**Mobile collaborative welding workstation**

**What and for whom**
- A wheeled cabinet with a six-axis collaborative arm that carries a MIG torch, for steel fabricators with small batches and heavy workpieces.
- Welders are scarce, and large work can't go to a robot cell. The station goes to the work, and a welder teaches it by hand.
- We are a specialist maker and sell through dealers, who install and repair it.

**Performance**
- Welds at up to 500 A.
- Payload 10 kg, torch included; reach at least 1,150 mm from the shoulder axis.
- Repeatability ±0.1 mm.
- The arm can also work on steel structures up to 3.5 m from the cart, without drilling or welding anything on. Back on the cart, the torch tip returns within 1.5 mm.

**Size and handling**
- At most 1,450 × 1,200 mm with gas cylinder, arm not counted; at most 550 kg ready to work.
- Must not tip with the arm stretched to any side, on floors sloping up to 3°.
- Survives 2 g over sills and cable ramps.
- Can be lifted by crane, even on a two-leg sling.

**Must fit**
- 380 V three-phase, 63 A outlet; at most 26 kW.
- Gas cylinders of 204 to 230 mm diameter, 50 litres.
- Wire spools to EN ISO 544 S300.
- Tool face to ISO 9409-1-50-4-M6.

**Environment and safety**
- Indoors, 5 to 40 °C, grinding dust and spatter; arm to IP54.
- ISO 10218-1, ISO/TS 15066 and IEC 60204-1.

**Service**
- A dealer can exchange the welding source, cooler or controller without removing the arm.

**Volume and cost**
- 120 a year.
- Factory cost at most €28,000, for a street price near €45,000.
- At most €40,000 for all special tooling.

**Design reasoning**

**What 10 kg at full stretch asks**

The links are 608 and 566 mm, and the wrist adds 126 mm, so the last wrist axis reaches 1,300 mm from the shoulder. That leaves room to tilt the torch at the required 1,150 mm. Stretched out, the payload gives 10 × 9.81 × 1.3 = 128 N m. The links and wrist joints, about 18 kg, bring the shoulder to an estimated 287 N m. The elbow sees 127 N m and the first wrist joint 24 N m.

The cart's worst case is sideways. A full cylinder, 72 kg at 470 mm from the centreline, gives 34 kg m, and the stretched arm 29 kg m. Over 480 kg that moves the centre of mass 131 mm aside. A 3° slope adds about 37 mm, with the mass some 0.7 m up. The castors stand at 247 mm, or 213 mm when the rear ones swivel inward, so the cart stays down.

**The arm at the end of the cart**

In the middle of a 1,200 mm cart, an arm of 1,150 mm reach would get 550 mm past the end. I put it 171 mm from the front edge, where the same arm would get 979 mm. The feeder and cylinder balance it toward the rear.

**Holding on without drilling**

Clamps need an edge to grip, which a large plate may not offer. Three switchable magnets of 4.5 kN hold on any thick, flat, bare steel face. At the reducer's 433 N m peak, one magnet 222 mm from the line through the other two must hold 433 / 0.222 = 2.0 kN.

Magnets rule out an aluminium deck, so the deck is 12.7 mm steel with three bare flats milled in one plane and two tube beams under the magnets. Magnets alone don't bring the arm back to its old place. Two tapered pins, 150 mm apart, do that: one enters a hole, the other a slot. They also take the turning load, 433 / 0.15 = 2.9 kN each. With 0.04 mm play at each pin, the base can shift by at most 0.08 / 150 = 0.53 mrad. That is 1.0 mm at the torch tip, 1.8 m out.

**Three joint sizes for six axes**

Planetary gearheads with 3 arcmin of play would let the wrist move 1.1 mm at 1.3 m. Hollow strain wave units have practically none, and their crossed-roller bearings carry the next link. Torque at the joint is motor torque × ratio × 0.65 for losses:

- Base and shoulder: 4.1 × 120 × 0.65 = 320 N m, rated at 319, against 287.
- Elbow: 2.4 × 100 × 0.65 = 156 N m, against 127.
- Wrist: rated at 31 N m, against 24.

The elbow's size would fail at the shoulder, since even its peak is 204 N m. A 19-bit encoder on each output resolves 12 µrad, or 0.016 mm at 1.3 m. Spring brakes hold 480, 200 and 80 N m.

Each joint has a cartridge of reducer, motor and brake, built on the bench. Encoder reader and board follow once it sits in its housing. A cable tube through its middle turns with the output.

**Housings and links within the tooling budget**

Tooling money decides here. Pressure die-casting dies for five housing shapes, or moulds for three caps, would consume it. The housings are sand-cast in A356 and machined at their seats. One wrist housing serves three joints. Casting asks for walls near 5.5 mm, rounded junctions, and chills where branch and barrel meet. The caps are printed in ASA and snap on over a foam gasket.

The upper arm is a 107.95 × 6.35 mm aluminium tube. At its turned-down end, across the pin holes, 433 N m gives about 12 MPa. Even three times that at the holes' edges is well below the 95 MPa or so that 6061-T6 bears in fatigue, so stiffness matters more than strength. The forearm tube is 88.9 mm across with a 5.5 mm wall. Collar and plug are bonded and secured with spring pins.

**A cabinet that carries, and breathes**

Four posts carry the deck, so 1.52 mm sheet is enough for the shell, which lowers over the units. Laser cutting, bending and welding suit 120 a year and need no special dies. The cylinder stands on a shelf of the 6.35 mm floor. At 2 g its 1,413 N acts 132 mm outside the rim and gives 116 MPa. A 230 mm cylinder stands 8 mm further out and gives 123 MPa. Vee-shaped cradles and slotted gates take the range of diameters.

The units lose about 3.8 kW. A sealed cabinet with 2.1 m² of side wall would run hundreds of kelvin hot. A fan moving 1,000 m³/h keeps the rise to 3,800 / (0.278 × 1.2 × 1,005) = 11 K. Air enters through doors and side panel. The switchgear has its own IP54 box.

**Leads for an arm that leaves**

The feeder must follow the arm, so it stands in four cups in the deck and lifts off by its bar. Welding lead, control cable, gas and water share a 5 m sleeve, coiled under a hatch. The hatch lifts by a knob, since an eye would invite a crane hook. The arm's own cable hangs in four turns on a hook.

Inside the arm, loose 48 V wires and a screened data pair run through the hollow shafts. A free length of 420 mm at the base and 330 mm in the wrist keeps one full turn below 1,100° per metre.

**Bought parts**

Welder, cooler, controller, pendant, torch, wire drive, reducers, motors and magnets are bought. A force sensor with handle lets the welder lead the torch. Stop buttons on cabinet and pendant act through a two-channel relay.

**Assembly and dealer service**

The chassis gets castors, units and switchgear, then the shell and its wiring, then the deck. The arm is built from the foot outward, and the caps go on last.

The door opening is 474 × 470 mm, and the largest unit, the welder, measures 280 × 455 mm across. The controller comes out at the front first, then welder or cooler.

**Check against the brief**

- 500 A: met by the ratings of source and torch, but only with pauses, since the 95 mm² leads carry about 430 A without a break. How long they may carry 500 A, with the lead set coiled, must be worked out.
- Payload: met on estimate at the shoulder's rated torque, if its centre lies within 100 mm of the flange. With the wrist bent outward, that is 1.42 m from the shoulder and makes 287 + 10 × 9.81 × 0.12 = 299 N m. The rated 319 N m leaves little over estimated masses, so the links must be weighed before release.
- Reach: met, 1,300 mm.
- Repeatability: to be tested.
- Work 3.5 m away: missed. Arm and feeder have leads for 4 m. The work lead goes 6 m to its clamp, since it may have to pass 1.2 m round the cart and 0.4 m down to the floor: 1.2 + 0.4 + 3.5 = 5.1 m. But the pendant's cable gives only about 2 m. It must be longer, and where its further turns hang must be worked out.
- Return within 1.5 mm: to be tested. The pins' play allows 1.0 mm, and dirt or wear on the magnets' flats adds to it.
- Size: met, 1,268 × 1,041 mm over hangers, door handle, pendant and cylinder gates, with the largest cylinder.
- Mass: met on estimate, 480 kg.
- Tipping: met on calculation, 168 mm against 213 mm.
- 2 g: met at the cylinder shelf for single shocks, 123 MPa against a yield of 235 MPa. Its fatigue life, with sharp inner corners at the floor's edge, must be worked out; the rest to be tested.
- Crane: missed on a two-leg sling. Two eyes at 45° bear 340 kg each and are rated at 400 kg, but the cylinder's weight lies to one side, so on two legs the station will tilt. It needs a lifting frame that hangs on the two legs and holds all four eyes; its hook points must be worked out and the lift tested.
- Supply: met for the outlet, at 42 A of 63 A. 19.5 kW of arc, 3.8 kW of losses and under 1 kW for the arm make 24.3 kW of 26 kW, but the losses are estimated, so the input at 500 A must be measured.
- Cylinders, spool and tool face: met, with seats for 204 to 230 mm, a 50 mm hub for the spool's 50.5 mm bore, and four M6 on a 50 mm circle.
- 40 °C, IP54 and the safety standards: to be tested.
- Unit exchange: to be tested. Each unit is smaller than the door opening, but moving it past its neighbours and reaching the rear screws must be tried.
- 120 a year: met by processes without dedicated dies.
- Factory cost and tooling: not costed; quotes must yet be set against €28,000 and €40,000. Sand casting, printed caps, the shared wrist housing and bought units serve them.

These weak spots remain open, with the changes named:

- On bare steelwork only friction stops the base turning. At a coefficient of 0.15 that is 3 × 4,500 × 0.15 × 0.148 = 300 N m, below the joint's peak, so the controller limits the base axis to 200 N m, on the cart too. Even with all 28 kg of payload, links and wrist at 1.3 m, 28 × 1.3² = 47 kg m², the arm gets to 120°/s in 0.5 s. On a wall, the weight of the stretched arm alone comes close to 300 N m, so only level faces are allowed. A tilt sensor, whose place and wiring must be worked out, must block the arm on any face that slopes more than 5°, where the stretched arm turns the base with only 29 × 9.81 × sin 5° = 25 N m; a limit at 3° could stop the cart on a floor that the brief allows. The base brake, whose 480 N m would also turn the base in a power failure, needs weaker springs, to be found by test.
- Arm, tool and base weigh about 55 kg, too much for one person. They need a lifting eye for the workshop crane, above the folded arm's centre of mass, which must be worked out.
- The wrist loops bend the data pair tightly, so those harnesses are service parts. Their life must be found by a twisting test, and the exchange interval set from it.
- The torch hose and the cart narrow the usable joint ranges, and there are no hard stops. The controller has safety-rated axis limits instead, which the dealer sets with the hose fitted.
- The 20 A supply holds the shoulder to 100°/s at rated torque, not 120°/s.
- The vents admit dust to the cabinet. They need filter mats that can't burn, since the fan draws in sparks too, and its flow through these must be tested. Their place must be worked out: the shoulder can swing the torch into the front door, where it would strike a mat behind the vents as well.

The longer pendant cable, the lifting frame, the tilt sensor, the weaker base brake, the arm's lifting eye and the filter mats are still missing from the model that follows, and release waits for all of them.

design.py (build123d, millimetres) builds the pieces and their assembly, and ends with product, the parts list, where each made piece names the folder of its shop programs. Its other words: bodies: what moves as one, the first standing still; joins: how the copies of a body hold; joints: a tree, each at 0 in the pose drawn; couples: gears, screws, belts and cables; cables: drawn only; order: each copy with the way it comes from, and how far; show: about six seconds of the product at work; yearly: how many are made in a year; spec: the ratings, loads, sizes and flows of such a product; drives: what moves each axis; tools: tool points with their payload; harnesses: wires and cables with their ends, holds and runs, cut to length; tolerances: datums, sizes and fits that matter, by piece. Part 1 of 6:

FILE: design.py
"""Mobile collaborative welding workstation: a six-axis arm on a magnetic base, on a cabinet that holds welder, cooler and controller."""

import functools
import math
from dataclasses import dataclass

from build123d import *


# ---------------------------------------------------------------- Cart
SKIN, SHEET, PLATE, THICK_PLATE, DECK_T = 1.52, 3.04, 4.76, 9.53, 12.7  # stock thicknesses
CART_L, CART_W, CORNER_R = 1200, 700, 60
SHELL_H, SEAM_X = 574, 509
WHEEL_D, WHEEL_W, CASTOR_H, CASTOR_TRAIL = 125, 42, 160, 34
CASTOR_X, CASTOR_Y, CASTOR_PLATE, CASTOR_HOLES = 488, 247, (100, 96), (80, 76)
BOLSTER_W, BOLSTER_H, BOLSTER_L = 101.6, 25.4, 590
FLOOR_T, PAD_T = 6.35, 12.7
RIM_INSET, RIM_H, BAR_T = 12, 17.462, 6.35
DECK_INSET, SKIRT_H = 8, 31.75
POST, POST_WALL, POST_R, POST_L = 38.1, 3, 5, 594
POST_X, POST_Y = 548, 290
POST_CAP_REACH, POST_CAP_BOLTS, POST_CAP_DOWEL = (28, 83), [(16, 42), (16, 70)], (-5, 56)  # inward from the post's axis
DECK_DOWEL, DECK_DOWEL_HOLE, DECK_BOLT_THREAD, DECK_BOLT_DRILL = (8, 20), (8.03, 8.5), 9.3, (6.8, 11.3)  # blind, from below
DECK_EDGE_R, MOUTH_CHAMFER = 3, 0.5
BEAM_L, BEAM_XS = 600, (-495, -280)  # under the magnets
CABLE_RAIL_D, CABLE_RAIL_Z = 12.7, 740  # between the rear posts
FLOOR_Z = CASTOR_H + PAD_T + BOLSTER_H + FLOOR_T
SHELL_TOP = FLOOR_Z + SHELL_H
DECK_UNDER = FLOOR_Z + POST_L + DECK_T
DECK_Z = DECK_UNDER + DECK_T
CORNERS = [(-1, -1), (-1, 1), (1, -1), (1, 1)]
POSTS = [(i * POST_X, j * POST_Y) for i, j in CORNERS]
RING_OPENING = (1147, 625)
SHELL_SCREWS = [(x, j * 321) for x in (-390, -130, 130, 390) for j in (-1, 1)]

SEAM_GAP = 1.5
VENT_PITCH, VENT_CROSS, VENT_SLOT, VENT_DOT, VENT_PETAL, VENT_PETAL_AT = 25, 29, 4.4, 10, 7, 9.5
DOOR_W, DOOR_H, DOOR_R, DOOR_Z, DOOR_VENTS = 470, 466, 30, 470, (13, 13)
PIVOT_X, PIVOT_DEPTH = -200, 9.5
DOOR_STUDS = [(-178, 610), (-165, 740)]  # for the earth strap, on the door and above its opening
DOOR_HANDLE_AT, DOOR_HANDLE_SPAN = (195, 464), 96
NAME_PLATE_AT = (155, 273)
PANEL_X0, PANEL_X1, PANEL_Z0, PANEL_Z1, PANEL_NOTCH, PANEL_R = -198, 485, 233, 753, (390, 657), 20
PANEL_VENTS, PANEL_VENTS_AT = (23, 9), (142, 386)
PANEL_SCREWS = [(-186, 252), (-186, 493), (-186, 734), (143, 244), (143, 742), (361, 742), (473, 252), (473, 637)]
LEAD_GROMMET_AT, LEAD_GROMMET_D = (420, 285), 26
STOP_AT, ISOLATOR_AT = (-448, 725), (449, 711)
SWITCH_HOLE, SWITCH_NOTCH = 22.3, (3.2, 1.8)  # IEC 60947-5-1 mounting hole, with its notch against turning
SERVICE_AT, SERVICE_HOLES, SERVICE_D = (-448, 623), 42, 40
FAN_AT, FAN_CUTOUT = (-421, 289), 100
ENTRY_AT, ENTRY_HOLES, ENTRY_D = (-293, 289), 68, 16
INLET_AT, WORK_LEAD_AT, GAS_HOSE_AT, ARM_CABLE_AT, RESET_AT = (-482, 738), (-130, 400), (-445, 530), (470, 718), (-482, 600)  # on the far skin
EXHAUST_AT, EXHAUST_SIZE, EXHAUST_DEPTH, EXHAUST_D, EXHAUST_HOLES, EXHAUST_LEAD = (-50, 588), 280, 80, 260, 262, (-118, 102)  # behind the welder
MAINS_GLAND, MAINS_CABLE_D, LEAD_GLAND, WELDING_LEAD_D, ARM_GLAND, ARM_CABLE_D = 40, 22.5, 32, 18, 25, 13
HOLDER_AT, HOLDER_L, HOLDER_T, HOLDER_DEPTH, HOLDER_LEGS, HOLDER_HOLES = (-207, 672), 70, 2.28, 40, (48, 16), (24, 40)
PENDANT_AT, PENDANT_SIZE, PENDANT_OFF = (-214, 645), (302, 212), 14
GRIP_X, GRIP_Y, GRIP_SPAN = -398, 303, 116
EYE_TURNS = (22, -36, -43, 0)
PUSH_X, PUSH_Y = 566, 190
HANGER_Y, HANGER_Z, HANGER_ROD, HANGER_OUT, HANGER_SPAN, HANGER_R = 280, 797, 9.525, 44, 70, 15
HOOK_X, HOOK_OUT, HOOK_DROP, HOOK_TIP = -330, (25, 110), 90, 35  # for the arm's cable
HATCH_X, HATCH_Y, HATCH_KNOB = (-165, 400), (-20, 283), (22, 118)
HATCH_LAP, HATCH_PEG = (30, 18), (20, 16, 10)  # it lies on the deck all round its opening, and tapered pegs centre it
HATCH_SCREWS = [(9, 252), (356, 252), (356, 11), (70, 11), (-122, 130)]
HATCH_SLOT_AT, HATCH_SLOT_W, EDGE_STRIP = (272, 210), 44, 1.5  # open to the rear, for the feeder's lead set
SET_D, SET_TURNS, SET_PITCH, SET_COIL_XS, SET_COIL_Z = 29, 4, 31, (-62, 143), 700  # the set lies coiled under the hatch, round these two centres
STIRRUP_XS, STIRRUP_SPAN, STIRRUP_DROP, STIRRUP_R = (-40, 120), 275, 140, 13  # they carry the coil in the fan's draught
CLIP_W, CLIP_T, CLIP_REACH = 15, 2, 26
CYLINDER_AT, CYLINDER_D, CYLINDER_H = (310, 470), 219, 1572
CRADLE_ZS, CRADLE_HOLES, CRADLE_MOUTH, GATE_TRAVEL = (300, 735), 264, 234, (-22, 16)  # vee seats and slots take cylinders of 204 to 230
STAY_W, STAY_L, STAY_SPAN = 25.4, SHELL_H - 2 * PLATE, 120  # behind the skin, they lead the cradles' load into the rings
GAS_THREAD, GAS_PITCH = 21.8, 1.814  # DIN 477-1 No. 6, W 21.8 x 1/14

# Units in the cabinet, each of which passes a door: middle, length, width, height
WELDER = ((-200, 150), 620, 280, 455)
COOLER = ((260, -165), 520, 240, 330)
CONTROLLER = ((-335, -150), 380, 220, 300)
SOCKET_H = 14
WELDER_SOCKETS = {"mains": (-90, 425, 32), "plus": (-20, 330, 34), "minus": (-60, 195, 34), "feeder": (60, 400, 22), "bus": (-110, 380, 18)}  # on its rear: y, z, diameter
COOLER_SOCKETS = {"mains": (200, 60, 18), "flow": (-130, 70, 14), "return": (-100, 70, 14), "switch": (-200, 40, 14)}  # on its top: x, y, diameter
CONTROLLER_SOCKETS = {"mains": (160, 70, 18), "arm": (-100, 20, 26), "pendant": (40, -60, 20), "safety": (160, 20, 14), "bus": (110, 70, 18), "switch": (160, -30, 14),
                      "service": (-110, -70, 18)}
SWITCH_PLATE_AT, SWITCH_PLATE_W, SWITCH_PLATE_H, SWITCH_PLATE_FOOT = (300, 145), 300, 520, 70
BOX_H, BOX_DEPTH, BOX_WALL, BOX_RIM, BOX_LIFT = 500, 200, 1.5, 8, 8  # the switchgear's enclosure, as wide as its plate
LID_H, LID_T, LID_SCREW_SPAN = 440, 3, 130  # the lid passes the rear door, and its screws lie 15 inside the opening
WINDOW_AT, WINDOW_SIZE, FLAP_LAP = (20, 122), (136, 76), 4  # in the lid, before the three breakers
# Its two cable entries: middle (x, z), size, and each cable's x, z from there and diameter
NEAR_ENTRY = ((455, 626), (60, 140), {"controller": (-19, 56, 7.1), "exhaust": (0, 56, 7.1), "cooler": (19, 56, 7.1), "mains": (0, 16, MAINS_CABLE_D), "welder": (-4, -26, 20.3),
                                      "stop": (-19, -59, 6.4), "fan": (16, -59, 4)})
FAR_ENTRY = ((440, 290), (60, 50), {"chassis": (-18, -12, 7.3), "shell": (-18, 12, 6.1), "deck": (0, 12, 6.1), "reset": (18, 12, 4)})
FLOOR_EARTH, DECK_EARTH, STAY_EARTH, LUG_T = (195, 265), (385, 130), 330, 1.5  # earth screws, each on a ring lug and its toothed washer
MOUNT_H = 4.5  # of a cable tie's mount
RAIL_ZS, RAIL_L, RAIL_HOLES = (380, 160), 280, 264  # IEC 60715 top-hat rail 35 x 7.5

# ---------------------------------------------------------------- Wire feeder, from the middle of its front edge on the deck
FEEDER_AT, FEEDER_W, FEEDER_L = (-20, -158), 194, 435
FEEDER_KNEE, FEEDER_TOP, FEEDER_RIDGE, FEEDER_BACK, FEEDER_SILL = 172, 269, 152, 198, 26
TRAY_Z, TRAY_T = 17, 6.35
CHEEK_Z, FRONT_Z, FRONT_H, FRONT_LEG = 2, 11, 60, 20
FEEDER_FEET, FEEDER_FOOT, FOOT_STUD = [(x, y) for x in (28, 410) for y in (-68, 68)], (25, 20, 25), 10
FOOT_CUP_D, FOOT_CUP_DEPTH = 24, FEEDER_FOOT[2] - TRAY_Z  # the feeder stands in four cups in the deck, and lifts off by its bar
FEEDER_BAR_AT, FEEDER_BAR_D = (176, 255), 19.05
SPOOL_AT, SPOOL_D, SPOOL_W, SPOOL_BORE, SPOOL_HUB_D, SPOOL_Y = (398, 180), 300, 103, 50.5, 50, -59  # EN ISO 544 S300 spool, with its least bore
ROLL_X, WIRE_Y, WIRE_Z, ROLL_D, WIRE_D, COIL_D = 131, -34, 114, 40, 1.2, 222
DRIVE_SCREWS = [(95, -52), (165, -52)]
INSULATOR_X, INSULATOR_Y, INSULATOR_T, BUSH_D, BUSH_FLANGE = (38, 186), (-70, 18), 4, 9, 2  # 4 of creepage from the live wire drive to the tray and its screws
DRIVE_FOOT_Z, DRIVE_FOOT_T = TRAY_Z + TRAY_T + INSULATOR_T, 6
CONNECTOR_X, CONNECTOR_THREAD, TORCH_PLUG_END, WELDING_LUG_T = 62, 33, 58, 4  # central connector with M33 x 2
WATER_COUPLINGS, COUPLING_NOSE = [(40, 100), (40, 128)], 30  # flow and return, through the far cheek
VALVE_AT, FEEDER_CLIP_AT = (50, 50), (340, 80)

# ---------------------------------------------------------------- Magnetic base and arm
ARM_X = -429
MAGNET_R, MAGNET_H, MAGNET_HOLES, MAGNET_ANGLES = 148, 59, (50, 44), (0, 120, 240)
NEST_SIZE, NEST_OUT, NEST_R, NEST_DEPTH = (96, 74), 3, 10, 1  # bare flats, milled in one plane, 6 clear of each magnet
DOCK_ANGLE, DOCK_RS, DOCK_D, DOCK_SLOT = 60, (-60, 90), 20, 24
DOCK_BODY_D, DOCK_TIP_D, DOCK_TAPER, DOCK_SPIGOT, DOCK_THREAD = 30, 10, 5, (18, 5), 20
BASE_PLATE_D, LOBE_R, LOBE_W = 250, 190, 92
LOBE_HOLES, LOBE_HOLE_D = [(x, y) for x in (-16, 8, 32) for y in (-38, 38)], 5
FOOT_Z = DECK_Z - NEST_DEPTH + MAGNET_H + THICK_PLATE
FOOT_D, FOOT_PCD, FOOT_LUG, FOOT_FLOOR, FOOT_POCKET = 205, 178, 10, 8, 24
FOOT_DOWEL_DEPTH = 10
ARM_SOCKET_ANGLE, ARM_SOCKET_R, ARM_SOCKET_Z, ARM_SOCKET_FACE, ARM_SOCKET_THREAD, ARM_SOCKET_L = 45, 78, 33, 38, 20, 12  # M20 x 1.5 in the foot's far side
SHOULDER_H, SHOULDER_OFFSET, UPPER_ARM, FOREARM, WRIST_STEP, FLANGE_REACH = 165, 164, 608, 566, 126, 113
SWING, UPPER_RISE, FORE_RISE, WRIST_RISE, WRIST_LEAN = -2, 57.3, 154.5, 173.3, -0.7
JOINT_GAP, FIT, WIDE_FIT, BOND = 0.5, 0.04, 0.1, 0.06  # between links; play of a spigot, and of one over 85; room for adhesive
SEAT_RELIEF = 0.3  # a spigot that seats on its shoulder ends so far off the socket's floor
DOWEL_SLOT = (8, 6.02)  # a second locating dowel lies in a slot that points at the first fit
BAND_GRIP, LIP_GRIP = 0.8, 0.25  # how far a sealing band is stretched across, and a seal's lip pressed aside
SEAM_SLOPE, GASKET_T, GASKET_SQUEEZE, CAP_WALL, CAST_WALL, MOUTH_WALL = 15, 2, 0.7, 2, 5.5, 4
BARB_ANGLES, BARB_W, BARB, CAP_SKIRT = (60, 180, 300), 16, 0.5, 1.6
RADIAL_ANGLES, SINK = (36, 72, 108, 144, 216, 252, 288, 324), 0.4  # screws round each spigot
STANDOFF_ANGLES, BRAKE_ANGLES, LEAD_ANGLE = (30, 150, 270), (90, 210, 330), 180
BOARD_T, BOARD_STANDOFF, BOARD_BORE, BUS_D, TOOL_LEAD_D, NOTCH_R, BEARING_W, END_WALL, FLAT_DEPTH = 1.6, 10, 14, 4.7, 2.6, 3, 7, 9, 0.5
SEAT_STEP, RING_FIT, RING_T, RING_GAP, TUBE_PRESS, HEAD_ROOM = 1, 0.02, 3, 0.7, 0.04, 0.26  # each seat behind a bearing is a step thinner than the last
TUBE_BEARING_Z, TUBE_BEARING_W, OUTPUT_RING_Z = 0.6, 4, 5.1  # above the encoder reader's underside
REDUCER_SCREWS, SHAFT_SCREWS = 12, 6
UPPER_TUBE_D, UPPER_TUBE_WALL = 107.95, 6.35
COLLAR_BORE, COLLAR_LEDGE, ELBOW_BORE, FOREARM_BORE = 106, 2, 107, 88  # the tubes' ends are turned to these seats
FORE_TUBE_D, FORE_TUBE_WALL, PLUG_BORE = 88.9, 5.5, 64
PLUG_SEAT, PLUG_TAIL, PLUG_BOND = FORE_TUBE_D - 2 * FORE_TUBE_WALL, 28, 0.3  # the plug is bonded in the drawn bore, and squared by the faced end
COLLAR_PIN, PLUG_PIN, PLUG_PIN_IN = (6, 16), (5, 12), 16  # four spring pins in drilled holes secure each bonded seat, and give by the jigs' 0.1
TIE_BAR_D, TIE_BAR_HOLE, UPPER_BAR_L, UPPER_BAR_IN, FORE_BAR_L, FORE_BAR_IN = 4, 4.1, 106, 11, 77, 25  # across each tube's far mouth, for the bus
COLLAR_L, PLUG_L, BAND_W, HOSE_CLAMP_AT, HOSE_RING_AT, HOSE_D = 14, 4, 16, 287, 86, 29
HOSE_RIBS, HOSE_RIB_PITCH, HOSE_RIB_W, TORCH_TOP = 20, 6, 3.5, -42

# ---------------------------------------------------------------- Tool, from the flange's face
FLANGE_D, FLANGE_PCD, FLANGE_PILOT, FLANGE_NOSE = 63, 50, 31.5, 10  # ISO 9409-1-50-4-M6
FLANGE_FLOOR, TOOL_SOCKET_AT, TOOL_SOCKET_ANGLE, TOOL_SOCKET_H = 17, 31, 126, 9  # M8 sockets on the far side of flange and force sensor
LIGHT_AT, LIGHT_W, LIGHT_DEPTH = 21, 5, 2
BUTTON_AT, BUTTON_ANGLES = 32, (306, 0)
ADAPTER_D, ADAPTER_H, ADAPTER_SEAT, SENSOR_HOLES = 72, 44, 21, (24, 56)
ADAPTER_DOWEL_DEPTH = 7
BRACKET_T, BRACKET_SLOT, BRACKET_ROOT, BRACKET_SEAT, BRACKET_SCREWS = 19, 19.1, 22, 36, (-6, 20)
TORCH_X, TORCH_SEAT_D, TORCH_BEND_AT, TORCH_BEND, TORCH_TIP = 139, 38, 420, 22, 105
CLAMP_Z, CLAMP_H, CLAMP_W, CLAMP_SLIT, PINCH_Y, EAR_T = 89, 26, 48, 2, 28, 11
CLAMP_SCREWS, CLAMP_DOWELS = [(97, 96), (85, 108)], [(85, 96), (97, 108)]
BRACKET_DOWEL_HOLE, CLAMP_DOWEL_ZONE = 4.02, 0.02  # reamed for a slip fit, and the zone that each hole's axis lies in

CLEARANCE = {2.5: 2.9, 3: 3.4, 4: 4.5, 5: 5.5, 6: 6.6, 8: 9, 10: 11}
HEAD_D = {2.5: 4.5, 3: 5.5, 4: 7, 5: 8.5, 6: 10, 8: 13, 10: 16}
PITCH = {2: 0.4, 2.5: 0.45, 3: 0.5, 4: 0.7, 5: 0.8, 6: 1, 8: 1.25, 10: 1.5, 12: 1.75}
EDGE = {4: 6.5, 5: 7, 6: 8}  # from a socket's mouth to its radial screws


@dataclass(frozen=True)
class Tail:
    """What sits behind a motor: bearing, brake, encoders and board"""

    name: str
    shaft_d: float
    shaft_bore: float
    bearing_d: float
    tube_d: float
    tube_bore: float
    tube_bearing_d: float
    brake_d: float
    brake_h: float
    brake_pcd: float
    standoff_pcd: float
    standoff_h: float
    board_d: float
    notch_at: float
    notch_w: float
    phases: str = "UVW"  # on the motor socket's pins
    pegs: tuple = ()  # holes for the sockets' pegs

    @property
    def brake_bore(self):
        return self.shaft_d - SEAT_STEP

    @property
    def motor_ring_bore(self):
        return self.brake_bore - SEAT_STEP

    @property
    def output_ring_bore(self):
        return self.tube_d - SEAT_STEP

    @property
    def ring_d(self):
        return self.shaft_d + 12


LARGE = Tail("Large", shaft_d=25, shaft_bore=21, bearing_d=37, tube_d=20, tube_bore=16.2, tube_bearing_d=27, brake_d=66, brake_h=16, brake_pcd=57,
             standoff_pcd=76, standoff_h=20, board_d=104, notch_at=33, notch_w=18, phases="VUW", pegs=((21.25, -4.85), (21.25, 5.85), (22.25, -28.35), (22.25, -17.65), (0, 41.3)))
SMALL = Tail("Small", shaft_d=20, shaft_bore=16, bearing_d=32, tube_d=15, tube_bore=11.9, tube_bearing_d=21, brake_d=45, brake_h=11, brake_pcd=38,
             standoff_pcd=53, standoff_h=15, board_d=77, notch_at=24, notch_w=13)


@dataclass(frozen=True)
class Drive:
    """One size of joint cartridge. Heights count from the reducer's seat toward the cap"""

    size: int
    ratio: int
    tail: Tail
    housing_d: float
    seam: float  # the cap's seam and crown, from the crossing of the housing's axes
    crown: float
    crown_r: float
    flange_d: float  # reducer
    flange_t: float
    flange_pcd: float
    screw: int
    flange_screw_l: int
    body_d: float
    body_h: float
    output_d: float
    output_h: float
    output_pcd: float
    input_d: float
    input_h: float
    input_pcd: float
    input_screw: float
    input_bore: float
    stator_d: float  # motor
    stack: float
    overhang: float  # of the rotor at each end
    winding: float
    gap_d: float
    rotor_bore: float
    lead_r: float
    lead_hole: float
    sleeve_d: float
    sleeve_t: float
    seat_t: float
    hub_d: float
    hub_screw_l: int
    radial_screw: int
    seal_d: float

    @property
    def lip(self):
        """From the reducer's seat out to the housing's end: flange, screw heads and seal."""
        return self.flange_t + self.screw + 4.5

    @property
    def spigot(self):
        return 2 * EDGE[self.radial_screw]

    @property
    def hub_end(self):
        return -self.lip - JOINT_GAP - self.spigot

    @property
    def stack_top(self):
        return self.input_h + 2 + self.overhang + self.stack

    @property
    def rotor_top(self):
        return self.stack_top + self.overhang

    @property
    def shaft_screw_l(self):
        return round(self.rotor_top - self.input_h + 4)

    @property
    def bearing_z(self):
        return self.stack_top + self.winding + 2

    @property
    def brake_z(self):
        return self.bearing_z + END_WALL

    @property
    def reader_z(self):
        return self.brake_z + self.tail.standoff_h

    @property
    def shaft_top(self):
        return self.reader_z - RING_GAP

    @property
    def board_z(self):
        return self.reader_z + BOARD_T + BOARD_STANDOFF

    @property
    def tube_z(self):
        return self.hub_end + 2.5

    @property
    def tube_l(self):
        return self.reader_z + OUTPUT_RING_Z + RING_T - self.tube_z

    @property
    def groove_z(self):
        """Upper flank of the groove that the cap snaps into."""
        return round(self.seam - self.housing_d / 2 * math.tan(math.radians(SEAM_SLOPE))) - 5


SIZE_32 = Drive(size=32, ratio=120, tail=LARGE, housing_d=150, seam=56, crown=86, crown_r=22,
                flange_d=142, flange_t=11, flange_pcd=132, screw=5, flange_screw_l=25, body_d=115, body_h=32.5, output_d=97, output_h=25, output_pcd=72,
                input_d=54, input_h=39.5, input_pcd=45, input_screw=4, input_bore=36,
                stator_d=100, stack=26, overhang=1.5, winding=6, gap_d=75, rotor_bore=62, lead_r=43, lead_hole=8,
                sleeve_d=121, sleeve_t=4, seat_t=11, hub_d=134, hub_screw_l=14, radial_screw=6, seal_d=144)
SIZE_25 = Drive(size=25, ratio=100, tail=LARGE, housing_d=120, seam=47, crown=80, crown_r=9,
                flange_d=110, flange_t=9, flange_pcd=102, screw=4, flange_screw_l=20, body_d=90, body_h=27.5, output_d=76, output_h=21, output_pcd=57,
                input_d=42, input_h=33.5, input_pcd=35.5, input_screw=3, input_bore=29,
                stator_d=85, stack=23, overhang=0.5, winding=5.5, gap_d=63, rotor_bore=51, lead_r=36.8, lead_hole=7,
                sleeve_d=94, sleeve_t=3, seat_t=9, hub_d=109, hub_screw_l=12, radial_screw=5, seal_d=115)
SIZE_17 = Drive(size=17, ratio=100, tail=SMALL, housing_d=92, seam=35, crown=68, crown_r=9,
                flange_d=80, flange_t=7, flange_pcd=74, screw=3, flange_screw_l=16, body_d=64, body_h=22.5, output_d=54, output_h=20, output_pcd=40,
                input_d=32, input_h=28, input_pcd=25.5, input_screw=2.5, input_bore=19,
                stator_d=60, stack=10, overhang=2, winding=4.5, gap_d=43, rotor_bore=33, lead_r=25.6, lead_hole=5.5,
                sleeve_d=68, sleeve_t=3, seat_t=6, hub_d=81, hub_screw_l=10, radial_screw=4, seal_d=87)
DRIVES = (SIZE_32, SIZE_25, SIZE_17)


@dataclass(frozen=True)
class Tee:
    """A cast housing: the barrel along z, open at z = -end, and a branch along x with a socket in it."""

    drive: Drive
    end: float
    branch_d: float
    branch_l: float
    blend: float
    socket_d: float
    socket_l: float
    screw: int

    @property
    def seat_z(self):
        return self.drive.lip + self.drive.sleeve_t - self.end

    @property
    def socket_x(self):
        return self.branch_l - self.socket_l


SHOULDER_TEE = Tee(SIZE_32, end=74, branch_d=140, branch_l=94, blend=8, socket_d=128, socket_l=20, screw=6)
BASE_TEE = Tee(SIZE_32, end=92, branch_d=146, branch_l=SHOULDER_OFFSET - SHOULDER_TEE.end - JOINT_GAP, blend=12, socket_d=SIZE_32.hub_d, socket_l=SIZE_32.spigot, screw=6)
ELBOW_TEE = Tee(SIZE_25, end=68, branch_d=118, branch_l=83, blend=6, socket_d=ELBOW_BORE, socket_l=19, screw=5)
FOREARM_TEE = Tee(SIZE_25, end=WRIST_STEP - ELBOW_TEE.end - JOINT_GAP, branch_d=102, branch_l=88, blend=6, socket_d=FOREARM_BORE, socket_l=20, screw=5)
WRIST_TEE = Tee(SIZE_17, end=WRIST_STEP / 2, branch_d=89, branch_l=WRIST_STEP / 2 - JOINT_GAP, blend=14, socket_d=SIZE_17.hub_d, socket_l=SIZE_17.spigot, screw=4)
FOOT_H = SHOULDER_H - BASE_TEE.end - JOINT_GAP
TOOL_FLANGE_H = FLANGE_REACH - WRIST_TEE.end - JOINT_GAP
UPPER_TUBE_X = SHOULDER_TEE.socket_x + COLLAR_LEDGE
UPPER_TUBE_L = UPPER_ARM - UPPER_TUBE_X - ELBOW_TEE.socket_x
FORE_TUBE_L = FOREARM - FOREARM_TEE.socket_x - WRIST_TEE.branch_l - PLUG_L

ADD, CUT = Mode.ADD, Mode.SUBTRACT
FLIP = Rot(180, 0, 0)
BRANCH = Plane((0, 0, 0), x_dir=(0, 0, 1), z_dir=(1, 0, 0)).location  # z along a housing's branch


# ================================================================ Features that many pieces share
def outline(points, plane=Plane.XY):
    """A closed outline. A third number rounds that corner; a negative one chamfers it."""
    with BuildSketch(plane) as sketch:
        Polygon(*[p[:2] for p in points], align=None)
        for x, y, size in (p for p in points if len(p) == 3):
            corner = sketch.vertices().sort_by_distance((x, y, 0))[0]
            if size > 0:
                fillet(corner, size)
            else:
                chamfer(corner, -size)
    return sketch.sketch


def turned(points, mode=ADD):
    """A half section (radius, z), revolved."""
    revolve(outline(points, Plane.XZ), Axis.Z, mode=mode)


def ring(outer, inner, z0, z1, mode=ADD):
    turned([(inner / 2, z0), (outer / 2, z0), (outer / 2, z1), (inner / 2, z1)], mode)


def boss(d, z0, z1, mode=ADD):
    with Locations((0, 0, (z0 + z1) / 2)):
        Cylinder(d / 2, z1 - z0, mode=mode)


def bore(d, z0, z1):
    boss(d, z0, z1, CUT)


def block(x0, x1, y0, y1, z0, z1, mode=ADD):
    with Locations(((x0 + x1) / 2, (y0 + y1) / 2, (z0 + z1) / 2)):
        Box(x1 - x0, y1 - y0, z1 - z0, mode=mode)


def rounded_block(length, width, radius, z0, z1, mode=ADD):
    with BuildSketch(Plane.XY.offset(z0)) as sketch:
        RectangleRounded(length, width, radius)
    extrude(sketch.sketch, z1 - z0, mode=mode)


def dowel_slot(at, depth):
    """Up from z = 0, and pointing at the piece's axis."""
    with BuildSketch() as sketch:
        with Locations(at):
            SlotOverall(*DOWEL_SLOT, rotation=math.degrees(math.atan2(at[1], at[0])))
    extrude(sketch.sketch, depth, mode=CUT)


def hexagon(across_flats, z0, z1, mode=ADD):
    with BuildSketch(Plane.XY.offset(z0)) as sketch:
        RegularPolygon(across_flats / 2, 6, major_radius=False)
    extrude(sketch.sketch, z1 - z0, mode=mode)


def countersunk(d, depth):
    """Hole for an ISO 10642 screw whose head's top lies at z = 0."""
    bore(CLEARANCE[d], -depth, 0)
    with Locations((0, 0, -0.62 * d)):
        Cone(d / 2, 1.12 * d + 1, 0.62 * d + 1, align=(Align.CENTER, Align.CENTER, Align.MIN), mode=CUT)


def grid(length, width, at=(0, 0)):
    return [(at[0] + i * length / 2, at[1] + j * width / 2) for i, j in CORNERS]


def circle(pcd, angles):
    """Points on a bolt circle: so many evenly spaced, or at the angles given."""
    if isinstance(angles, int):
        angles = [k * 360 / angles for k in range(angles)]
    return [(pcd / 2 * math.cos(math.radians(a)), pcd / 2 * math.sin(math.radians(a))) for a in angles]


def radial(d, z, angles=RADIAL_ANGLES):
    """Places round a cylinder, each with its z pointing outward."""
    return [Rot(0, 0, a) * Pos(d / 2, 0, z) * Rot(0, 90, 0) for a in angles]


def across(x, z, y=0):
    """A place whose z points along +y."""
    return Pos(x, y, z) * Rot(-90, 0, 0)


def facing(x, z):
    """A place whose z points along -y."""
    return Pos(x, 0, z) * Rot(90, 0, 0)


def sunk_seats(d, z):
    return radial(d - 2 * SINK, z)


def branch_seats(tee):
    return [BRANCH * seat for seat in sunk_seats(tee.branch_d, tee.branch_l - EDGE[tee.screw])]


FOOT_SEATS = sunk_seats(BASE_TEE.branch_d, FOOT_H - EDGE[6])
FOREARM_SEATS = sunk_seats(SIZE_25.housing_d, EDGE[5] - FOREARM_TEE.end)
TOOL_SEATS = sunk_seats(SIZE_17.housing_d, EDGE[4] - TOOL_FLANGE_H)
BUTTON_SEATS = radial(SIZE_17.housing_d, -BUTTON_AT, BUTTON_ANGLES)
TOOL_SOCKET_SEAT, SENSOR_SOCKET_SEAT = radial(SIZE_17.housing_d, -TOOL_SOCKET_AT, [TOOL_SOCKET_ANGLE])[0], radial(81, 24, [TOOL_SOCKET_ANGLE])[0]
ARM_SOCKET_SEAT = radial(2 * ARM_SOCKET_R, ARM_SOCKET_Z, [ARM_SOCKET_ANGLE])[0]
FOOT_BOLTS, FOOT_DOWELS = circle(FOOT_PCD, 4), circle(FOOT_PCD - 20, (45, 225))
FLANGE_SCREWS, FLANGE_DOWEL = circle(FLANGE_PCD, (45, 135, 225, 315)), circle(FLANGE_PCD, [180])[0]
MAGNET_PLACES = [Rot(0, 0, a) * Pos(MAGNET_R, 0, 0) for a in MAGNET_ANGLES]
MAGNET_SEATS = [place * Pos(x, y, THICK_PLATE) for place in MAGNET_PLACES for x, y in grid(*MAGNET_HOLES)]
LOBE_SEATS = [place * Pos(x, y, THICK_PLATE) for place in MAGNET_PLACES for x, y in LOBE_HOLES]
DOCKS = [Rot(0, 0, DOCK_ANGLE) * Pos(r, 0, 0) for r in DOCK_RS]


# ================================================================ Standard parts
@functools.cache
def make_cap_screw(d, length):
    with BuildPart() as screw:
        turned([(0, -length), (d / 2, -length, -0.1 * d), (d / 2, 0), (HEAD_D[d] / 2, 0), (HEAD_D[d] / 2, d, -0.08 * d), (0, d)])
        hexagon({2.5: 2, 3: 2.5, 4: 3, 5: 4, 6: 5, 8: 6, 10: 8}[d], 0.45 * d, d, CUT)
    return screw.part


@functools.cache
def make_sunk_screw(d, length):
    with BuildPart() as screw:
        turned([(0, -length), (d / 2, -length, -0.1 * d), (d / 2, -0.62 * d), (1.12 * d, 0), (0, 0)])
        hexagon({4: 2.5, 5: 3, 6: 4}[d], -0.44 * d, 0, CUT)
    return screw.part


@functools.cache
def make_button_screw(d, length):
    with BuildPart() as screw:
        turned([(0, -length), (d / 2, -length, -0.1 * d), (d / 2, 0), (0.95 * d, 0), (0.95 * d, 0.55 * d, 0.48 * d), (0, 0.55 * d)])
        hexagon({3: 2, 4: 2.5, 5: 3, 6: 4}[d], 0.22 * d, 0.55 * d, CUT)
    return screw.part


@functools.cache
def make_nut(d, nylon_collar=0):
    across_flats, height = {3: (5.5, 2.4), 5: (8, 4.7), 6: (10, 5.2), 8: (13, 6.8), 10: (16, 8.4)}[d]
    with BuildPart() as nut:
        hexagon(across_flats, 0, height)
        if nylon_collar:
            boss(across_flats - 0.8, height, height + nylon_collar)
        bore(d, 0, height + nylon_collar)
    return nut.part


@functools.cache
def make_set_screw(d, length):
    with BuildPart() as screw:
        turned([(0, -length), (d / 2, -length, -0.12 * d), (d / 2, 0), (0, 0)])
        hexagon(0.45 * d, -0.39 * length, 0, CUT)
    return screw.part


@functools.cache
def make_weld_stud():
    with BuildPart() as stud:
        turned([(0, 0), (3.75, 0), (3.75, 0.8), (3, 0.8), (3, 10, -0.6), (0, 10)])
    return stud.part


def rod(d, length):
    with BuildPart() as bar:
        Cylinder(d / 2, length)
    return bar.part


@functools.cache
def make_tie_mount():
    with BuildPart() as mount:
        rounded_block(19, 19, 2, 0, 1.5)
        block(-5, 5, -3, 3, 1.5, MOUNT_H)
        block(-2.5, 2.5, -3, 3, 1.5, MOUNT_H - 1.3, CUT)
    return mount.part


@functools.cache
def make_dowel(d, length):
    with BuildPart() as dowel:
        turned([(0, 0), (d / 2, 0, -0.4), (d / 2, length, -0.4), (0, length)])
    return dowel.part


@functools.cache
def make_spring_pin(d, length):
    """As fitted, with its slot still open"""
    with BuildPart() as pin:
        turned([(0.39 * d, 0), (d / 2, 0, -0.3), (d / 2, length, -0.3), (0.39 * d, length)])
        block(0, d, -0.3, 0.3, 0, length, CUT)
    return pin.part


@functools.cache
def make_rubber_foot(d, tip, height, stud=0):
    """Tapered, with an M6 stud or bush"""
    with BuildPart() as foot:
        turned([(0, -height), (tip / 2, -height, 2), (d / 2, 0), (0, 0)])
        if stud:
            boss(6, 0, stud)
        else:
            bore(6, 3 - height, 0)
    return foot.part


CLIP_EYE = Pos(0, CLIP_REACH, SET_D / 2 + CLIP_T) * BRANCH


@functools.cache
def make_lead_clip():
    with BuildPart() as clip:
        block(-CLIP_W / 2, CLIP_W / 2, -CLIP_W / 2, CLIP_REACH, 0, CLIP_T)
        with Locations(CLIP_EYE):
            boss(SET_D + 2 * CLIP_T - 0.4, -CLIP_W / 2, CLIP_W / 2)
            bore(SET_D - 0.4, -CLIP_W / 2, CLIP_W / 2)
        bore(CLEARANCE[6], 0, CLIP_T)
    return clip.part


@functools.cache
def make_standoff(length):
    with BuildPart() as standoff:
        hexagon(5.5, 0, length)
        boss(3, -6, 0)
        bore(3, length - 6, length)
    return standoff.part


@functools.cache
def make_plain_ring(outer, inner, height):
    """A bearing's ring, a bush, a spacer or a rubber band."""
    with BuildPart() as plain:
        ring(outer, inner, 0, height)
    return plain.part


@functools.cache
def make_grommet(hole, opening, panel, lip=4):
    with BuildPart() as grommet:
        turned([(opening / 2, -panel - 2), (hole / 2 + 2, -panel - 2), (hole / 2 + 2, -panel), (hole / 2, -panel), (hole / 2, 0),
                (hole / 2 + lip, 0), (hole / 2 + lip, 3, 2), (opening / 2, 3, 1)])
    return grommet.part


def make_cable_entry(size, cables, panel):
    """A rubber plate that snaps into a cut-out, and seals and grips each cable"""
    with BuildPart() as entry:
        rounded_block(*size, 8, -panel, 0)
        for z0, z1 in ((-panel - 2, -panel), (0, 3)):
            rounded_block(size[0] + 4, size[1] + 4, 10, z0, z1)
        for x, y, d in cables.values():
            with Locations((x, y)):
                bore(d, -panel - 2, 3)
    return entry.part


@functools.cache
def make_eye_bolt(length):
    with BuildPart() as bolt:
        turned([(0, -length), (5, -length, -0.9), (5, 0), (12.5, 0), (12.5, 3.6), (2.8, 8), (0, 8)])
        with Locations(Pos(0, 0, 24) * Rot(90, 0, 0)):
            Torus(18, 4.5)
    return bolt.part


# ================================================================ Arm: housings, caps and links
@functools.cache
def tee_skin(tee):
    """Barrel and branch with their blend, longer than the housing at each open end."""
    r = tee.drive.housing_d / 2
    with BuildPart() as skin:
        if tee is FOREARM_TEE:
            with BuildSketch(Plane.XZ.rotated((0, 0, 180))):
                with BuildLine():
                    Polyline((0, r), (0, -2 * r), (r, -2 * r), (r, 0))
                    CenterArc((0, 0), r, 0, 90)
                make_face()
            revolve(axis=Axis.Z)
        else:
            Cylinder(r, 4 * r, rotation=(0, 0, 180))
        with BuildSketch(Plane.YZ):
            Circle(tee.branch_d / 2)
        extrude(amount=2 * r)
        fillet(skin.edges(Select.NEW), tee.blend)
    return skin.part


def seam_height(drive, x):
    return drive.seam + x * math.tan(math.radians(SEAM_SLOPE))


def seam_plane(drive):
    return Plane(Pos(0, 0, drive.seam) * Rot(0, -SEAM_SLOPE, 0))


def tee_limits(tee, stock=0):
    """A housing's three end faces, seen along y."""
    back, front, low = -tee.drive.housing_d, tee.branch_l + stock, -tee.end - stock
    tops = [tee.drive.housing_d if tee is FOREARM_TEE else seam_height(tee.drive, x) + stock for x in (front, back)]
    return outline([(back, low), (front, low), (front, tops[0]), (back, tops[1])], Plane.XZ)


def cable_way(tee):
    """The cored opening from barrel to branch; it leaves the reducer's seat whole"""
    with BuildSketch(Plane.YZ) as way:
        Circle(tee.socket_d / 2 - 4)
        floor = tee.seat_z + tee.drive.seat_t + 2
        if tee is not FOREARM_TEE and floor > 5 - tee.socket_d / 2:
            with Locations((0, floor)):
                Rectangle(tee.socket_d, tee.socket_d, align=(Align.CENTER, Align.MAX), mode=CUT)
    return way.sketch


def make_joint_housing(tee):
    drive, r = tee.drive, tee.drive.housing_d / 2
    groove, mouth, top = drive.groove_z, r - MOUTH_WALL, 2 * r
    with BuildPart() as housing:
        add(tee_skin(tee))
        extrude(tee_limits(tee), 2 * r, both=True, mode=Mode.INTERSECT)
        # Seal seat, room for the reducer, seat ring, motor room, and the mouth with the cap's groove
        turned([(0, -tee.end), (drive.seal_d / 2 + 0.4, -tee.end), (drive.seal_d / 2, 0.4 - tee.end), (drive.seal_d / 2, 3.5 - tee.end),
                (drive.flange_d / 2 + 0.3, 3.5 - tee.end), (drive.flange_d / 2 + 0.3, tee.seat_z), (drive.sleeve_d / 2, tee.seat_z),
                (drive.sleeve_d / 2, tee.seat_z + drive.seat_t), (r - CAST_WALL, tee.seat_z + drive.seat_t, 1), (r - CAST_WALL, groove - 8), (mouth, groove - 8),
                (mouth, groove - 4), (mouth + 0.8, groove - 4), (mouth + 0.8, groove), (mouth, groove), (mouth, top), (0, top)], CUT)
        extrude(cable_way(tee), tee.branch_l, mode=CUT)
        branch_socket(tee)
        with Locations(circle(drive.flange_pcd, REDUCER_SCREWS)):
            bore(drive.screw, tee.seat_z, tee.seat_z + drive.seat_t)
    return housing.part


def branch_socket(tee):
    r, mouth = tee.socket_d / 2, tee.branch_l
    revolve(outline([(tee.socket_x, 0), (mouth, 0), (mouth, r + 0.5), (mouth - 0.5, r), (tee.socket_x, r)]), Axis.X, mode=CUT)
    with Locations(branch_seats(tee)):
        countersunk(tee.screw, 9)


def make_base_housing():
    return make_joint_housing(BASE_TEE)


def make_shoulder_housing():
    return make_joint_housing(SHOULDER_TEE)


def make_elbow_housing():
    return make_joint_housing(ELBOW_TEE)


@functools.cache
def make_wrist_housing():
    return make_joint_housing(WRIST_TEE)


def forearm_room(low):
    """Half section of the cored room in the forearm's elbow"""
    r, neck, step = SIZE_25.housing_d / 2 - CAST_WALL, SIZE_25.hub_d / 2 - 3, SIZE_25.spigot + 3 - FOREARM_TEE.end
    with BuildSketch(Plane.XZ.rotated((0, 0, 180))) as room:
        with BuildLine():
            Polyline((0, r), (0, low), (neck, low), (neck, step), (r, step + 6), (r, 0))
            CenterArc((0, 0), r, 0, 90)
        make_face()
    return room.sketch


def make_forearm_elbow():
    tee, r = FOREARM_TEE, SIZE_25.hub_d / 2
    with BuildPart() as elbow:
        add(tee_skin(tee))
        extrude(tee_limits(tee), SIZE_25.housing_d, both=True, mode=Mode.INTERSECT)
        revolve(forearm_room(-tee.end), Axis.Z, mode=CUT)
        turned([(0, -tee.end), (r + 0.5, -tee.end), (r, 0.5 - tee.end), (r, SIZE_25.spigot - tee.end), (0, SIZE_25.spigot - tee.end)], CUT)
        extrude(cable_way(tee), tee.branch_l, mode=CUT)
        branch_socket(tee)
        with Locations(FOREARM_SEATS):
            countersunk(SIZE_25.radial_screw, 9)
    return elbow.part


def dome_plane(drive, wall, angle):
    """A level of the large cap's blend, which sweeps from the sloping seam at 0 degrees into the flat crown at 90."""
    rise = math.sin(math.radians(angle))
    slope = math.degrees(math.atan(math.tan(math.radians(SEAM_SLOPE)) * (1 - rise)))
    return Plane(Pos(0, 0, drive.seam + (drive.crown - wall - drive.seam) * rise) * Rot(0, -slope, 0))


def cap_dome(drive, wall):
    with BuildPart() as dome:
        for angle in range(0, 91, 15):
            level, r = dome_plane(drive, wall, angle), drive.housing_d / 2 - drive.crown_r + (drive.crown_r - wall) * math.cos(math.radians(angle))
            with BuildSketch(level):
                Ellipse(r / level.z_dir.Z, r)
        loft()
        extrude(dome.faces().filter_by(GeomType.PLANE).sort_by(Axis.Z)[0], drive.seam, dir=(0, 0, -1))
    return dome.part


def dome_skirt(drive, outer, inner, low):
    with BuildPart() as skirt:
        ring(drive.housing_d, inner, low, drive.crown)  # its root runs out to the wall
        split(bisect_by=dome_plane(drive, CAP_WALL, 18), keep=Keep.TOP)
        ring(outer, inner, low, drive.crown)
        add(cap_dome(drive, CAP_WALL / 2), mode=Mode.INTERSECT)
    return skirt.part


@functools.cache
def make_cap(drive):
    r, top, edge, domed = drive.housing_d / 2, drive.crown, drive.crown_r, drive is SIZE_32
    face, hook = r - MOUTH_WALL - 0.2, drive.groove_z - 0.1
    barb = [(face - 0.4, hook - 3.6), (face + 0.2 + BARB, hook - 1.1), (face + 0.2 + BARB, hook - 0.5), (face - 0.4, hook + 0.6)]
    skirt, sweep = (2 * face, 2 * (face - CAP_SKIRT), hook - 3.6), math.degrees(BARB_W / face)  # the skirt gives between its three barbs
    with BuildPart() as cap:
        if domed:
            add(cap_dome(drive, 0))
            add(cap_dome(drive, CAP_WALL), mode=CUT)
        else:
            turned([(r, 0), (r, top, edge), (0, top), (0, top - CAP_WALL), (face - CAP_SKIRT, top - CAP_WALL, 4), (face - CAP_SKIRT, top - 7), (r - CAP_WALL, top - 7), (r - CAP_WALL, 0)])
        split(bisect_by=seam_plane(drive).offset(GASKET_T - GASKET_SQUEEZE), keep=Keep.TOP)
        if domed:
            add(dome_skirt(drive, *skirt))
        else:
            ring(*skirt, top - 7)
        for angle in BARB_ANGLES:
            revolve(outline(barb, Plane.XZ.rotated((0, 0, angle - sweep / 2))), Axis.Z, sweep)
    return cap.part


@functools.cache
def make_cap_gasket(drive):
    r, stretch = drive.housing_d / 2, 1 / math.cos(math.radians(SEAM_SLOPE))
    with BuildPart() as gasket:
        with BuildSketch():
            Ellipse(r * stretch, r)
            Ellipse((r - 3.5) * stretch, r - 3.5, mode=CUT)
        extrude(amount=GASKET_T)
    return gasket.part


def foot_section():
    neck, socket, shoulder = BASE_TEE.branch_d / 2, SIZE_32.hub_d / 2, FOOT_H - BAND_W
    return [(0, 0), (FOOT_D / 2, 0, -0.5), (FOOT_D / 2, 9, 4), (SIZE_32.housing_d / 2, shoulder), (neck, shoulder), (neck, FOOT_H, -0.3), (socket, FOOT_H, -0.5),
            (socket, FOOT_H - SIZE_32.spigot), (socket - 3, FOOT_H - SIZE_32.spigot), (socket - 3, FOOT_FLOOR, 3), (0, FOOT_FLOOR)]


def make_foot():
    with BuildPart() as foot:
        turned(foot_section())
        with Locations(ARM_SOCKET_SEAT):
            bore(ARM_SOCKET_FACE, 0, FOOT_D / 2 - ARM_SOCKET_R)
            bore(ARM_SOCKET_THREAD, -ARM_SOCKET_L - 4, 0)
        with BuildSketch(Plane.XY.offset(FOOT_LUG)):
            with PolarLocations(FOOT_PCD / 2 + FOOT_POCKET / 2, len(FOOT_BOLTS)):
                SlotCenterToCenter(FOOT_POCKET, FOOT_POCKET)
        extrude(amount=FOOT_H, mode=CUT)
        with Locations(FOOT_BOLTS):
            bore(CLEARANCE[10], 0, FOOT_LUG)
        with Locations(FOOT_DOWELS[0]):
            bore(DOWEL_SLOT[1], 0, FOOT_DOWEL_DEPTH)
        dowel_slot(FOOT_DOWELS[1], FOOT_DOWEL_DEPTH)
        with Locations(FOOT_SEATS):
            countersunk(SIZE_32.radial_screw, 9)
    return foot.part


def collar_section():
    tee, r = SHOULDER_TEE, COLLAR_BORE / 2
    top = tee.socket_l + COLLAR_L
    return [(r - 6, SEAT_RELIEF), ((tee.socket_d - WIDE_FIT) / 2, SEAT_RELIEF, -0.7), ((tee.socket_d - WIDE_FIT) / 2, tee.socket_l), (tee.branch_d / 2, tee.socket_l), (tee.branch_d / 2, top, 10),
            (r, top, -0.5), (r, COLLAR_LEDGE), (r - 6, COLLAR_LEDGE)]


def make_upper_arm_collar():
    """Bonded and pinned on its tube (1.6 MPa in the epoxy at peak torque); the housing's screws hold in its own threads."""
    with BuildPart() as collar:
        turned(collar_section())
        with Locations(COLLAR_HOLES):
            bore(SHOULDER_TEE.screw, -12, 1)
        with Locations(COLLAR_PINS):
            bore(COLLAR_PIN[0], -12, 1)
    return collar.part


PIN_ANGLES, COLLAR_HOLE_Z = (0, 90, 180, 270), SHOULDER_TEE.socket_l - EDGE[6]
COLLAR_HOLES, COLLAR_PINS = radial(SHOULDER_TEE.socket_d, COLLAR_HOLE_Z), radial(SHOULDER_TEE.socket_d, COLLAR_HOLE_Z, PIN_ANGLES)
UPPER_TUBE_HOLES, UPPER_TUBE_PINS = radial(ELBOW_BORE, UPPER_TUBE_L - ELBOW_TEE.socket_l + EDGE[5]), radial(COLLAR_BORE, COLLAR_HOLE_Z - COLLAR_LEDGE, PIN_ANGLES)
FORE_TUBE_HOLES, FORE_TUBE_PINS = radial(FOREARM_BORE, FOREARM_TEE.socket_l - EDGE[5]), radial(FORE_TUBE_D, FORE_TUBE_L - PLUG_PIN_IN, PIN_ANGLES)
PLUG_HOLES, PLUG_PINS = radial(WRIST_TEE.socket_d, EDGE[4]), radial(PLUG_SEAT, WRIST_TEE.socket_l + PLUG_L + PLUG_PIN_IN, PIN_ANGLES)
UPPER_BAR_HOLES, FORE_BAR_HOLES = radial(ELBOW_BORE, UPPER_TUBE_L - UPPER_BAR_IN, (0, 180)), radial(PLUG_SEAT, FORE_BAR_IN, (0, 180))


def make_upper_tie_bar():
    return rod(TIE_BAR_D, UPPER_BAR_L)


def make_forearm_tie_bar():
    return rod(TIE_BAR_D, FORE_BAR_L)

def upper_tube_section():
    r, inner, collar, elbow = UPPER_TUBE_D / 2, UPPER_TUBE_D / 2 - UPPER_TUBE_WALL, (COLLAR_BORE - WIDE_FIT) / 2, (ELBOW_BORE - WIDE_FIT) / 2
    low, high = SHOULDER_TEE.socket_l + COLLAR_L - COLLAR_LEDGE + 0.3, UPPER_TUBE_L - ELBOW_TEE.socket_l - 0.3  # the faced ends seat, and the steps stay clear
    return [(inner, 0), (collar, 0, -0.7), (collar, low), (r, low), (r, high), (elbow, high), (elbow, UPPER_TUBE_L, -0.7), (inner, UPPER_TUBE_L)]


def make_upper_arm_tube():
    with BuildPart() as tube:
        turned(upper_tube_section())
        for d, places in ((ELBOW_TEE.screw, UPPER_TUBE_HOLES), (COLLAR_PIN[0], UPPER_TUBE_PINS), (TIE_BAR_HOLE, UPPER_BAR_HOLES)):
            with Locations(places):
                bore(d, -8, 1)
    return tube.part


def fore_tube_section():
    r, inner, elbow, low = FORE_TUBE_D / 2, PLUG_SEAT / 2, (FOREARM_BORE - WIDE_FIT) / 2, FOREARM_TEE.socket_l + 0.3
    return [(inner, 0), (elbow, 0, -0.7), (elbow, low), (r, low), (r, FORE_TUBE_L), (inner, FORE_TUBE_L)]


def make_forearm_tube():
    with BuildPart() as tube:
        turned(fore_tube_section())
        for d, places in ((FOREARM_TEE.screw, FORE_TUBE_HOLES), (PLUG_PIN[0], FORE_TUBE_PINS)):
            with Locations(places):
                bore(d, -7, 1)
    return tube.part


def plug_section():
    spigot, tail, step = (WRIST_TEE.socket_d - FIT) / 2, (PLUG_SEAT - PLUG_BOND) / 2, WRIST_TEE.socket_l
    return [(PLUG_BORE / 2, SEAT_RELIEF, -1), (spigot, SEAT_RELIEF, -0.7), (spigot, step), (FORE_TUBE_D / 2, step), (FORE_TUBE_D / 2, step + PLUG_L), (tail, step + PLUG_L),
            (tail, step + PLUG_L + PLUG_TAIL, -1), (PLUG_BORE / 2, step + PLUG_L + PLUG_TAIL, -3)]


def make_forearm_plug():
    with BuildPart() as plug:
        turned(plug_section())
        for d, places in ((WRIST_TEE.screw, PLUG_HOLES), (PLUG_PIN[0], PLUG_PINS), (TIE_BAR_HOLE, FORE_BAR_HOLES)):
            with Locations(places):
                bore(d, -9, 1)
    return plug.part


RING_NECK_SEAT, RING_EAR_SEAT = Pos(5, FORE_TUBE_D / 2 + 11, 0) * BRANCH, Pos(3, HOSE_RING_AT + HOSE_D / 2 + 8, 0) * BRANCH


def hose_ring_half(side, neck, ear):
    """Half of the ring that the torch hose slides in, with its neck and its ear."""
    r, top = FORE_TUBE_D / 2, RING_EAR_SEAT.position.Y + 3.5
    with Locations((0, HOSE_RING_AT)):
        boss(HOSE_D + 9, -6, 6)
    split(bisect_by=Plane.YZ, keep=Keep.TOP if side > 0 else Keep.BOTTOM)
    block(*sorted((0, side * neck)), r + 4, r + 18, -8, 8)
    block(*sorted((0, side * ear)), r + 18, top, -4, 4)
    with Locations((0, HOSE_RING_AT)):
        bore(HOSE_D + 2, -6, 6)


def make_hose_ring_cap():
    with BuildPart() as cap:
        hose_ring_half(1, RING_NECK_SEAT.position.X, RING_EAR_SEAT.position.X)
        for d, seat in ((5, RING_NECK_SEAT), (3, RING_EAR_SEAT)):
            with Locations(seat):
                bore(CLEARANCE[d], -seat.position.X, 0)
    return cap.part


def make_hose_clamp():
    """A split band round the forearm, with an open saddle: the torch hose is laid in from the side, and a cap closes the ring."""
    r = FORE_TUBE_D / 2
    with BuildPart() as clamp:
        hose_ring_half(-1, 8, 5)
        boss(FORE_TUBE_D + 5, -8, 8)
        block(-7, 7, -r - 15, -r, -8, 8)
        block(-8, 0, r, r + 4, -8, 8)
        for d, seat in ((5, RING_NECK_SEAT), (3, RING_EAR_SEAT)):
            with Locations(seat):
                bore(d, -13, 0)
        bore(FORE_TUBE_D, -8, 8)
        block(-1, 1, -r - 15, 0, -8, 8, CUT)
        with Locations(Pos(0, -r - 9, 0) * BRANCH):
            bore(CLEARANCE[5], 0, 7)
            bore(5, -7, 0)
    return clamp.part


# ================================================================ Arm: the joint cartridges
@functools.cache
def make_reducer_housing(drive):
    body, nose = (drive.body_d - FIT) / 2, 2.5 - drive.output_h
    with BuildPart() as housing:
        turned([(drive.output_d / 2 + 0.45, nose), (body, nose, -0.8), (body, -drive.flange_t), (drive.flange_d / 2, -drive.flange_t), (drive.flange_d / 2, 0), (body, 0),
                (body, drive.body_h, -0.8), (drive.input_bore / 2 + 3, drive.body_h), (drive.input_bore / 2 + 3, -2), (drive.output_d / 2 + 0.45, -2)])
        with Locations(circle(drive.flange_pcd, REDUCER_SCREWS)):
            bore(drive.screw + 0.5, -drive.flange_t, 0)
    return housing.part


@functools.cache
def make_reducer_output(drive):
    with BuildPart() as output:
        turned([(drive.input_bore / 2 + 3, -drive.output_h), ((drive.output_d - FIT) / 2, -drive.output_h, -0.6), ((drive.output_d - FIT) / 2, -2.3), (drive.input_bore / 2 + 3, -2.3)])
        with Locations(circle(drive.output_pcd, REDUCER_SCREWS)):
            bore(drive.screw, -drive.output_h, 2 * drive.screw + 1 - drive.output_h)
    return output.part


@functools.cache
def make_wave_generator(drive):
    with BuildPart() as shaft:
        ring(drive.input_bore + 5, drive.input_bore, 1 - drive.output_h, drive.body_h + 0.4)
        turned([(drive.input_bore / 2, drive.body_h + 0.4), ((drive.input_d - FIT) / 2, drive.body_h + 0.4), ((drive.input_d - FIT) / 2, drive.input_h, -0.5), (drive.input_bore / 2, drive.input_h)])
        with Locations(circle(drive.input_pcd, SHAFT_SCREWS)):
            bore(drive.input_screw, drive.input_h - 4.9, drive.input_h)
    return shaft.part


def hub_section(drive):
    rim, tube, top = (drive.hub_d - (WIDE_FIT if drive.tail is LARGE else FIT)) / 2, drive.tail.tube_d / 2, 4 - drive.lip
    way = drive.tail.tube_bore / 2
    return [(way, drive.hub_end, 1.5), (rim, drive.hub_end, -0.7), (rim, top, -0.7), (drive.body_d / 2 + 1, top), (drive.body_d / 2 + 1, 2 - drive.output_h),
            (drive.output_d / 2, 2 - drive.output_h, -0.4), (drive.output_d / 2, -drive.output_h), (tube, -drive.output_h, -0.5), (tube, drive.tube_z), (way, drive.tube_z)]


def hub_holes(drive):
    return radial(drive.hub_d, drive.hub_end + drive.spigot / 2)


def hub_thread_depth(drive):
    return 2 * drive.radial_screw + 2.5


def hub_screw_seat(drive):
    return drive.hub_end + drive.screw + 0.5
